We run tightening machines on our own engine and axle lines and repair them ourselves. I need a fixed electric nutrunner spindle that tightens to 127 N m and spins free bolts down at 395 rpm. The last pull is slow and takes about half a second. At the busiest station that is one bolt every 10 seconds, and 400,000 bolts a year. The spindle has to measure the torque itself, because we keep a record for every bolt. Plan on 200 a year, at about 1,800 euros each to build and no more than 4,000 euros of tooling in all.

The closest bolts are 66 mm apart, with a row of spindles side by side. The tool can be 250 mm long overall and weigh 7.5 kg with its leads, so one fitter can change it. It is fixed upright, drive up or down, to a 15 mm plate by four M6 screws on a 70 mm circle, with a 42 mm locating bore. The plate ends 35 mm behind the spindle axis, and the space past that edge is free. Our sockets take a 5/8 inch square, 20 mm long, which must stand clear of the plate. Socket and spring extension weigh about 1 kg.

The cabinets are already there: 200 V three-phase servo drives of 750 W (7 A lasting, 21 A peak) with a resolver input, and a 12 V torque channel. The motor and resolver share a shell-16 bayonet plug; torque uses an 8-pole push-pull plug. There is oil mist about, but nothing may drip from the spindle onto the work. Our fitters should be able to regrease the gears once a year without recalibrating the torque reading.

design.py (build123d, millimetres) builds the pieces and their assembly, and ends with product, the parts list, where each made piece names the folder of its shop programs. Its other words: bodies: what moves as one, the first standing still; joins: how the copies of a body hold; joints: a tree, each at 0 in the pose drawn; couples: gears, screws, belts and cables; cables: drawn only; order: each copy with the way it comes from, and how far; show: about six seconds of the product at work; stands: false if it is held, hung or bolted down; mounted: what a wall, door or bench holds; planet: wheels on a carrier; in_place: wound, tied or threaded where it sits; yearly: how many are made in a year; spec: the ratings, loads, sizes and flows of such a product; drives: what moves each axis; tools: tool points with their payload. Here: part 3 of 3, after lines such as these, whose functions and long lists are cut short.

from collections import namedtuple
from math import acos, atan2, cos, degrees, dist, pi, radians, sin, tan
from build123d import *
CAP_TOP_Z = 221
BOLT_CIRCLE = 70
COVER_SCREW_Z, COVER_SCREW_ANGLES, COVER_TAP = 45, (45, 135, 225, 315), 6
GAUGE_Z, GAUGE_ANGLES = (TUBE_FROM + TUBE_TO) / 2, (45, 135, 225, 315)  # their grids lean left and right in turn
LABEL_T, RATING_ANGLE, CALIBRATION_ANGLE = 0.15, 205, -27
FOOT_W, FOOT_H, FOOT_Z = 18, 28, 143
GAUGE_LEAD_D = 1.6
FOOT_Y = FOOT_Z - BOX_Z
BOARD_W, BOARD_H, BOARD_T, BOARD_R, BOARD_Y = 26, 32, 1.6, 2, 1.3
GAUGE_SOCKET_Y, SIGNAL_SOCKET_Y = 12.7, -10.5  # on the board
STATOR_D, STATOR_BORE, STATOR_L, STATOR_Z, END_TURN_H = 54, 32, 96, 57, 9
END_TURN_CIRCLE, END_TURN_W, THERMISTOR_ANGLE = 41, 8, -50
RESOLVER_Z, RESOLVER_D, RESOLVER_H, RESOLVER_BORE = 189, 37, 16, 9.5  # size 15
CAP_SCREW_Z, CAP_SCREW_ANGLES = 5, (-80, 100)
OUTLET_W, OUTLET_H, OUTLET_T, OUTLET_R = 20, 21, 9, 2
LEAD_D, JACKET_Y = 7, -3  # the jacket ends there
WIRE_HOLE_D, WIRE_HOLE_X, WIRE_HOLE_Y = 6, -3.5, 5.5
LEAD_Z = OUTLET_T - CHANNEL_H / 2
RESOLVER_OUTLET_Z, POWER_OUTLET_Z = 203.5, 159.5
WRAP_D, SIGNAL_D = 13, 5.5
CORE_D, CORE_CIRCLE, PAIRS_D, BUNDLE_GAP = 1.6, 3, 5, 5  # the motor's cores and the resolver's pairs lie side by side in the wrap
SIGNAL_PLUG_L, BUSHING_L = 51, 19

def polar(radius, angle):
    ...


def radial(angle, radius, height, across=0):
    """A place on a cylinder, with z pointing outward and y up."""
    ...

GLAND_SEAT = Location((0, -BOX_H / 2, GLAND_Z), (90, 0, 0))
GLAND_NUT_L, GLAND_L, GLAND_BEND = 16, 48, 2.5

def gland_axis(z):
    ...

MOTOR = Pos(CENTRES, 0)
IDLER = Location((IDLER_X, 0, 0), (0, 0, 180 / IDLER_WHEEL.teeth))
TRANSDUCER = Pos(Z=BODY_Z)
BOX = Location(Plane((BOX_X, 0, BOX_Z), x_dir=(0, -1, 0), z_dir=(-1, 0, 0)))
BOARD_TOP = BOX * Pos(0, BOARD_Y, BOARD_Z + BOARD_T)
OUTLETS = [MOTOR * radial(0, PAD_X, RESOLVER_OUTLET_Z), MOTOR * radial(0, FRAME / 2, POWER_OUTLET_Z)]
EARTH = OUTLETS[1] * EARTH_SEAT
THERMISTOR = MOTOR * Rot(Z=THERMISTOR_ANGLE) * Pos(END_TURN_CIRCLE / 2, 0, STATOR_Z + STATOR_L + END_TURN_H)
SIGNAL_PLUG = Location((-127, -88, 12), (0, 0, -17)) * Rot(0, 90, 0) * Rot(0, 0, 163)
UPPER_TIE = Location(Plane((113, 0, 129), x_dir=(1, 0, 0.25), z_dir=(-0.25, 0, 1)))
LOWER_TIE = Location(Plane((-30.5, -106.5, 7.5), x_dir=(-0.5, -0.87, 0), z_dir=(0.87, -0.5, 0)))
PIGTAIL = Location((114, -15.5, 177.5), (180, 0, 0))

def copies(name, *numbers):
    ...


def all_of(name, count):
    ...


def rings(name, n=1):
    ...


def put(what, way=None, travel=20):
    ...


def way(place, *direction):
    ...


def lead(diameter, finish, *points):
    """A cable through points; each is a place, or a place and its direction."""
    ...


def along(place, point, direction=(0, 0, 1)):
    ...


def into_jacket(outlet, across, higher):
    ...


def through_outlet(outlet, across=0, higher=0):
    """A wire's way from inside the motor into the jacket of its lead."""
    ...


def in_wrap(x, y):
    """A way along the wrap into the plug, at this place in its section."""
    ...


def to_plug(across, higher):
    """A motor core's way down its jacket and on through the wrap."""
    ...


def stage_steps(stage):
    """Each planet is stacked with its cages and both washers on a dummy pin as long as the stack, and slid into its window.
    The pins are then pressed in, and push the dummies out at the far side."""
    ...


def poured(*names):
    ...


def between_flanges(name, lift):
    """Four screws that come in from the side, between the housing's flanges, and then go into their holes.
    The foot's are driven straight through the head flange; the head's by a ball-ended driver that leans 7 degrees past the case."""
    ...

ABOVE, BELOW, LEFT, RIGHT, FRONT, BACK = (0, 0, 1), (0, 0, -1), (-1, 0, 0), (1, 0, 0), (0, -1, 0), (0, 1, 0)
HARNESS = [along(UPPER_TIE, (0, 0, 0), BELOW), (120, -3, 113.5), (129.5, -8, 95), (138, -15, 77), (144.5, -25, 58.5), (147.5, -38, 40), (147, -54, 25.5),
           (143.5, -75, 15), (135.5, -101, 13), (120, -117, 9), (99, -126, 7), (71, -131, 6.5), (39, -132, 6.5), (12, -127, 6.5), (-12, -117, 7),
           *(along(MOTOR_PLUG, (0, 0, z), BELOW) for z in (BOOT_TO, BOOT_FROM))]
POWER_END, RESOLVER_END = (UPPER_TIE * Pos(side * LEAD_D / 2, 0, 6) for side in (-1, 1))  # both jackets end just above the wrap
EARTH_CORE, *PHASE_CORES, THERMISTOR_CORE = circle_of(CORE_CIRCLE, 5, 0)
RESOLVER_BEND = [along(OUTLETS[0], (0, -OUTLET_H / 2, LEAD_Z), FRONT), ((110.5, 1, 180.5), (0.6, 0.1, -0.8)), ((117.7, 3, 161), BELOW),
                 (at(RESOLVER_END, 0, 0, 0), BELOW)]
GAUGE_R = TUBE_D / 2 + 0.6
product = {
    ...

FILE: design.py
    # Supplies, all from the controller's cabinet, which holds their fuses and the motor's overload trip,
    # and where the machine's stop circuit cuts the drive and leaves control power on:
    #   200 V 3-phase, 7 A, 21 A peak: servo drive - motor plug - motor lead (4 x 1 mm2) - stator
    #   Earth: motor plug - lug and screw in the motor frame - bare seat - stator core; both brackets butt on the frame with bare faces
    #   5 V, 1 mA: the drive's overheat input - motor plug - a pair in the motor lead - thermistor on the end turns, which stops it at 120 C
    #   7 V 10 kHz, 50 mA: resolver input - motor plug - resolver lead (3 screened pairs) - resolver; the screen ends in the fork terminal
    #   12 V, 40 mA: torque input - signal plug - signal lead (8 cores) - amplifier board J1
    #   5 V, 15 mA: the board's regulator - J2 - gauge lead (4 cores) - terminal strip - bridge of four 350 ohm gauges
    # Stator and resolver come with leads that reach the plug without a splice; the two jackets are sleeves, and the wrap holds only the cores
    "cables": [
        lead(WRAP_D, "#141a26 plastic", along(UPPER_TIE, (0, 0, 2.5), BELOW), *HARNESS),
        lead(LEAD_D, "#14171f plastic", into_jacket(OUTLETS[1], 0, 0), along(OUTLETS[1], (0, -OUTLET_H / 2, LEAD_Z), FRONT), along(POWER_END, (0, 0, 0), BELOW)),
        lead(LEAD_D, "#14171f plastic", into_jacket(OUTLETS[0], 0, 0), *RESOLVER_BEND),
        lead(SIGNAL_D, "#14171f plastic", along(BOX * GLAND_SEAT, (0, 0, -5)), along(BOX * GLAND_SEAT, (0, 0, GLAND_NUT_L)),
             along(BOX * GLAND_SEAT, tuple(gland_axis(GLAND_L)), (0, -0.16, 1)), (-34.5, 8, 53), (-27, 25, 41), (-12, 42, 29), (20, 50, 12), (65, 48, 3), (105, 37, 3),
             (125, 20, 3), (144, -4, 3), (153, -35, 3), (153.5, -62, 3), (146, -96, 3), (128, -122, 3), (103.5, -137, 3), (71, -142, 3), (35, -142, 3), (2, -134, 3),
             along(LOWER_TIE, (6.3, 0, 0), BELOW), along(SIGNAL_PLUG, (0, 0, SIGNAL_PLUG_L + BUSHING_L), BELOW), along(SIGNAL_PLUG, (0, 0, SIGNAL_PLUG_L - 8), BELOW)),
        lead(2.5, "#3fae5a plastic", ((113, 2, 128), ABOVE), ((114.5, 11, 148), (0, 0.4, 1)), ((114, 13.5, 165), ABOVE), ((113, 5, 179), (0, -1, 0.25)),
             ((114, -8, 184), FRONT), along(PIGTAIL, (0, 0, 1)), along(PIGTAIL, (0, 0, 6))),
        *(lead(CORE_D, colour, along(MOTOR, (END_TURN_CIRCLE / 2 - 1, WIRE_HOLE_X + x, STATOR_Z + STATOR_L + END_TURN_H - 3)), *through_outlet(OUTLETS[1], x, y), *to_plug(x, y))
          for colour, (x, y) in zip(("blue plastic", "red plastic", "white plastic"), PHASE_CORES)),
        lead(CORE_D, "green plastic", along(EARTH, (7.5, 0, 2), RIGHT), into_jacket(OUTLETS[1], *EARTH_CORE), *to_plug(*EARTH_CORE)),
        lead(CORE_D, "grey plastic", along(THERMISTOR, (0, 3, 1), BACK), *through_outlet(OUTLETS[1], *THERMISTOR_CORE), *to_plug(*THERMISTOR_CORE)),
        lead(2, "white plastic", along(MOTOR, (0, 13, RESOLVER_Z + RESOLVER_H - 3)),  # with a loop of slack, so that the cap lifts off
             *(along(MOTOR * radial(angle, 14, RESOLVER_OUTLET_Z + WIRE_HOLE_Y + 2), (0, 0, 0), RIGHT) for angle in (135, 180, 225, 270)), *through_outlet(OUTLETS[0])),
        lead(PAIRS_D, "white plastic", into_jacket(OUTLETS[0], 0, 0), *RESOLVER_BEND, *in_wrap(BUNDLE_GAP / 2, 0)),
        lead(2.5, "grey plastic", along(BOX * GLAND_SEAT, (0, 0, -5), BELOW), along(BOARD_TOP, (0, SIGNAL_SOCKET_Y - 2, 2), BACK)),
        lead(GAUGE_LEAD_D, "grey plastic", ((-GAUGE_R, 0, FOOT_Z), LEFT), along(BOARD_TOP, (0, FOOT_Y - BOARD_Y, 4.3)),
             along(BOARD_TOP, (0, (FOOT_Y - BOARD_Y + GAUGE_SOCKET_Y) / 2, 9.3), BACK), along(BOARD_TOP, (0, GAUGE_SOCKET_Y, 4.3), BELOW)),
        *(lead(0.4, "red plastic", *(along(TRANSDUCER * radial(angle, GAUGE_R, GAUGE_Z + rise), (0, 0, 0), RIGHT) for angle in range(start, end + 1, 45)))
          for start, end, rise in ((180, 225, 2), (225, 315, 2), (315, 405, 2), (45, 135, 2), (135, 180, 2), (45, 180, -2), (180, 315, -2), (180, 225, 0))),
    ],
    "order": [
        {"group": "rotor", "steps": [put("Motor shaft-1"), put("Rotor-1", ABOVE, 160), put("Balance ring-1", ABOVE, 65),
                                     put(rings("Front bearing"), BELOW, 45), put(rings("Rear bearing"), ABOVE, 45)]},
        {"group": "stator", "steps": [put("Motor frame-1"), put(["Stator core-1", "Stator winding-1"], ABOVE, 130), put("Thermistor-1", ABOVE)]},
        {"group": "motor", "steps": [
            put("Front bracket-1"), put("@rotor", ABOVE, 50), put("Shaft seal-1", BELOW, 35), put("@stator", ABOVE, 175), put("Wave washer-1", ABOVE, 40),
            put("Rear bracket-1", ABOVE, 50), put(all_of("Tie bolt", 4), ABOVE, 145), put(["Resolver stator-1", "Resolver rotor-1"], ABOVE, 30),
            put("Resolver nut-1", ABOVE), put("Resolver clamp-1", ABOVE), put(all_of("Clamp screw", 3), ABOVE), put("Cap seal-1", ABOVE, 30), put("Resolver cap-1", ABOVE, 40),
            *(put(f"Cap screw-{n}", (*polar(1, angle), 0)) for n, angle in enumerate(CAP_SCREW_ANGLES, 1)),
            put("Lock washer-1", RIGHT), put("Earth lug-1", RIGHT), put("Earth screw-1", RIGHT),
            put(all_of("Lead outlet", 2), RIGHT), poured(*all_of("Outlet potting", 2)), put(all_of("Outlet lid", 2), RIGHT), put(all_of("Outlet screw", 4), RIGHT)]},
        {"group": "first stage", "steps": [put("First carrier-1"), *stage_steps("First"), put("Second sun-1", ABOVE)]},
        {"group": "second stage", "steps": [put("Second carrier-1"), *stage_steps("Second"), put("Thrust bush-2", BELOW)]},
        {"group": "spindle", "steps": [put("Output shaft-1"), put(rings("Sealed bearing"), ABOVE, 95)]},
        {"group": "lid", "steps": [put("Box lid-1"), put("Lid seal-1", LEFT)]},
        {"group": "amplifier", "steps": [put("Amplifier board-1"), put(["Gauge socket-1", "Signal socket-1"], LEFT)]},
        {"group": "front end", "steps": [
            put("Transducer body-1"), *(put(f"Strain gauge-{n}", (*polar(1, angle), 0), 30) for n, angle in enumerate(GAUGE_ANGLES, 1)),
            put("Gauge terminal-1", LEFT), poured("Gauge coat-1"), put("@spindle", BELOW, 110), put(rings("Output bearing"), ABOVE, 55), put("Output circlip-1", ABOVE, 40),
            put("Gauge cover-1", RIGHT, 35), put("Box side cover-1", LEFT, 35),
            *(put(f"Cover screw-{n}", (*polar(1, angle), 0)) for n, angle in enumerate(COVER_SCREW_ANGLES, 1)),
            put("Box foot-1", LEFT), put(all_of("Foot screw", 2), LEFT), poured("Sealant-1"), put("Calibration label-1", (*polar(1, CALIBRATION_ANGLE), 0)),
            put("Amplifier box-1", LEFT), put(all_of("Box screw", 2), LEFT, 30), put("Lead bush-1", LEFT, 35),  # the box is bedded in the wet sealant
            put(all_of("Board spacer", 2), LEFT), put("@amplifier", LEFT),
            put(all_of("Board washer", 2), LEFT), put(all_of("Board screw", 2), LEFT, 25), put("Spiral gland-1", BELOW), put("@lid", LEFT),
            *(put(copies(name, *numbers), side) for numbers, side in (((1, 2), FRONT), ((3, 4), BACK)) for name in ("Sealing washer", "Lid screw")),
            put("Sealing washer-5", ABOVE), put("Trimmer plug-1", ABOVE)]},
        {"group": "input", "steps": [put("Input shaft-1"), put(rings("Transfer bearing", 2), BELOW, 30), put("Key-1", RIGHT), put("Transfer gear-1", BELOW),
                                     put(rings("Transfer bearing", 1), BELOW)]},
        {"group": "idler", "steps": [put("Idler shaft-1"), put("Key-2", way(IDLER, *RIGHT)), put("Idler gear-1", BELOW), put(rings("Transfer bearing", 4), ABOVE),
                                     put(rings("Transfer bearing", 3), BELOW)]},
        put("Transfer case-1"), put(all_of("Dowel", 2), BELOW), put("Thrust bush-1", ABOVE), put("Reducer housing-1", ABOVE),
        put("Rating label-1", (*polar(1, RATING_ANGLE), 0)), *between_flanges("Housing screw", 12),
        put("@first stage", ABOVE, 85), put("Reducer grease-1", ABOVE, 55), put("@second stage", ABOVE, 55), put(all_of("Reaction pin", 2), ABOVE),
        put("@front end", ABOVE, 30), *between_flanges("Transducer screw", -16),
        put("@motor", ABOVE, 35), put(all_of("Motor screw", 4), ABOVE, 150), put("Transfer grease-1", BELOW, 25), put("@input", BELOW, 45), put("@idler", BELOW, 25),
        put("Case gasket-1", BELOW), put("Lower plate-1", BELOW), put(all_of("Plate screw", 6), BELOW),
        put(["Motor plug-1", "Motor plug boot-1"], ABOVE), put(["Signal plug-1", "Signal plug bushing-1"], ABOVE), put(all_of("Plug screw", 4), way(SIGNAL_PLUG, *BACK)),
        {"put": ["Upper cable tie-1", "Lower cable tie-1"], "in_place": "tied"}, put("Fork terminal-1", FRONT),
    ],
    "show": [{"move": {"output": 720}, "seconds": 2.5, "steady": True}, {"move": {"output": 810}, "seconds": 1.5},
             {"move": {"output": 795}, "seconds": 0.5}, {"move": {"output": 0}, "seconds": 2}],
    "spec": {"grams": 6500, "size": [None, None, CAP_TOP_Z], "volts": 200, "watts": 750, "mates": [["Transducer body-1", f"PCD {BOLT_CIRCLE}"]],
             "loads": [{"joint": "output", "newton_metres": 127.4}]},
}
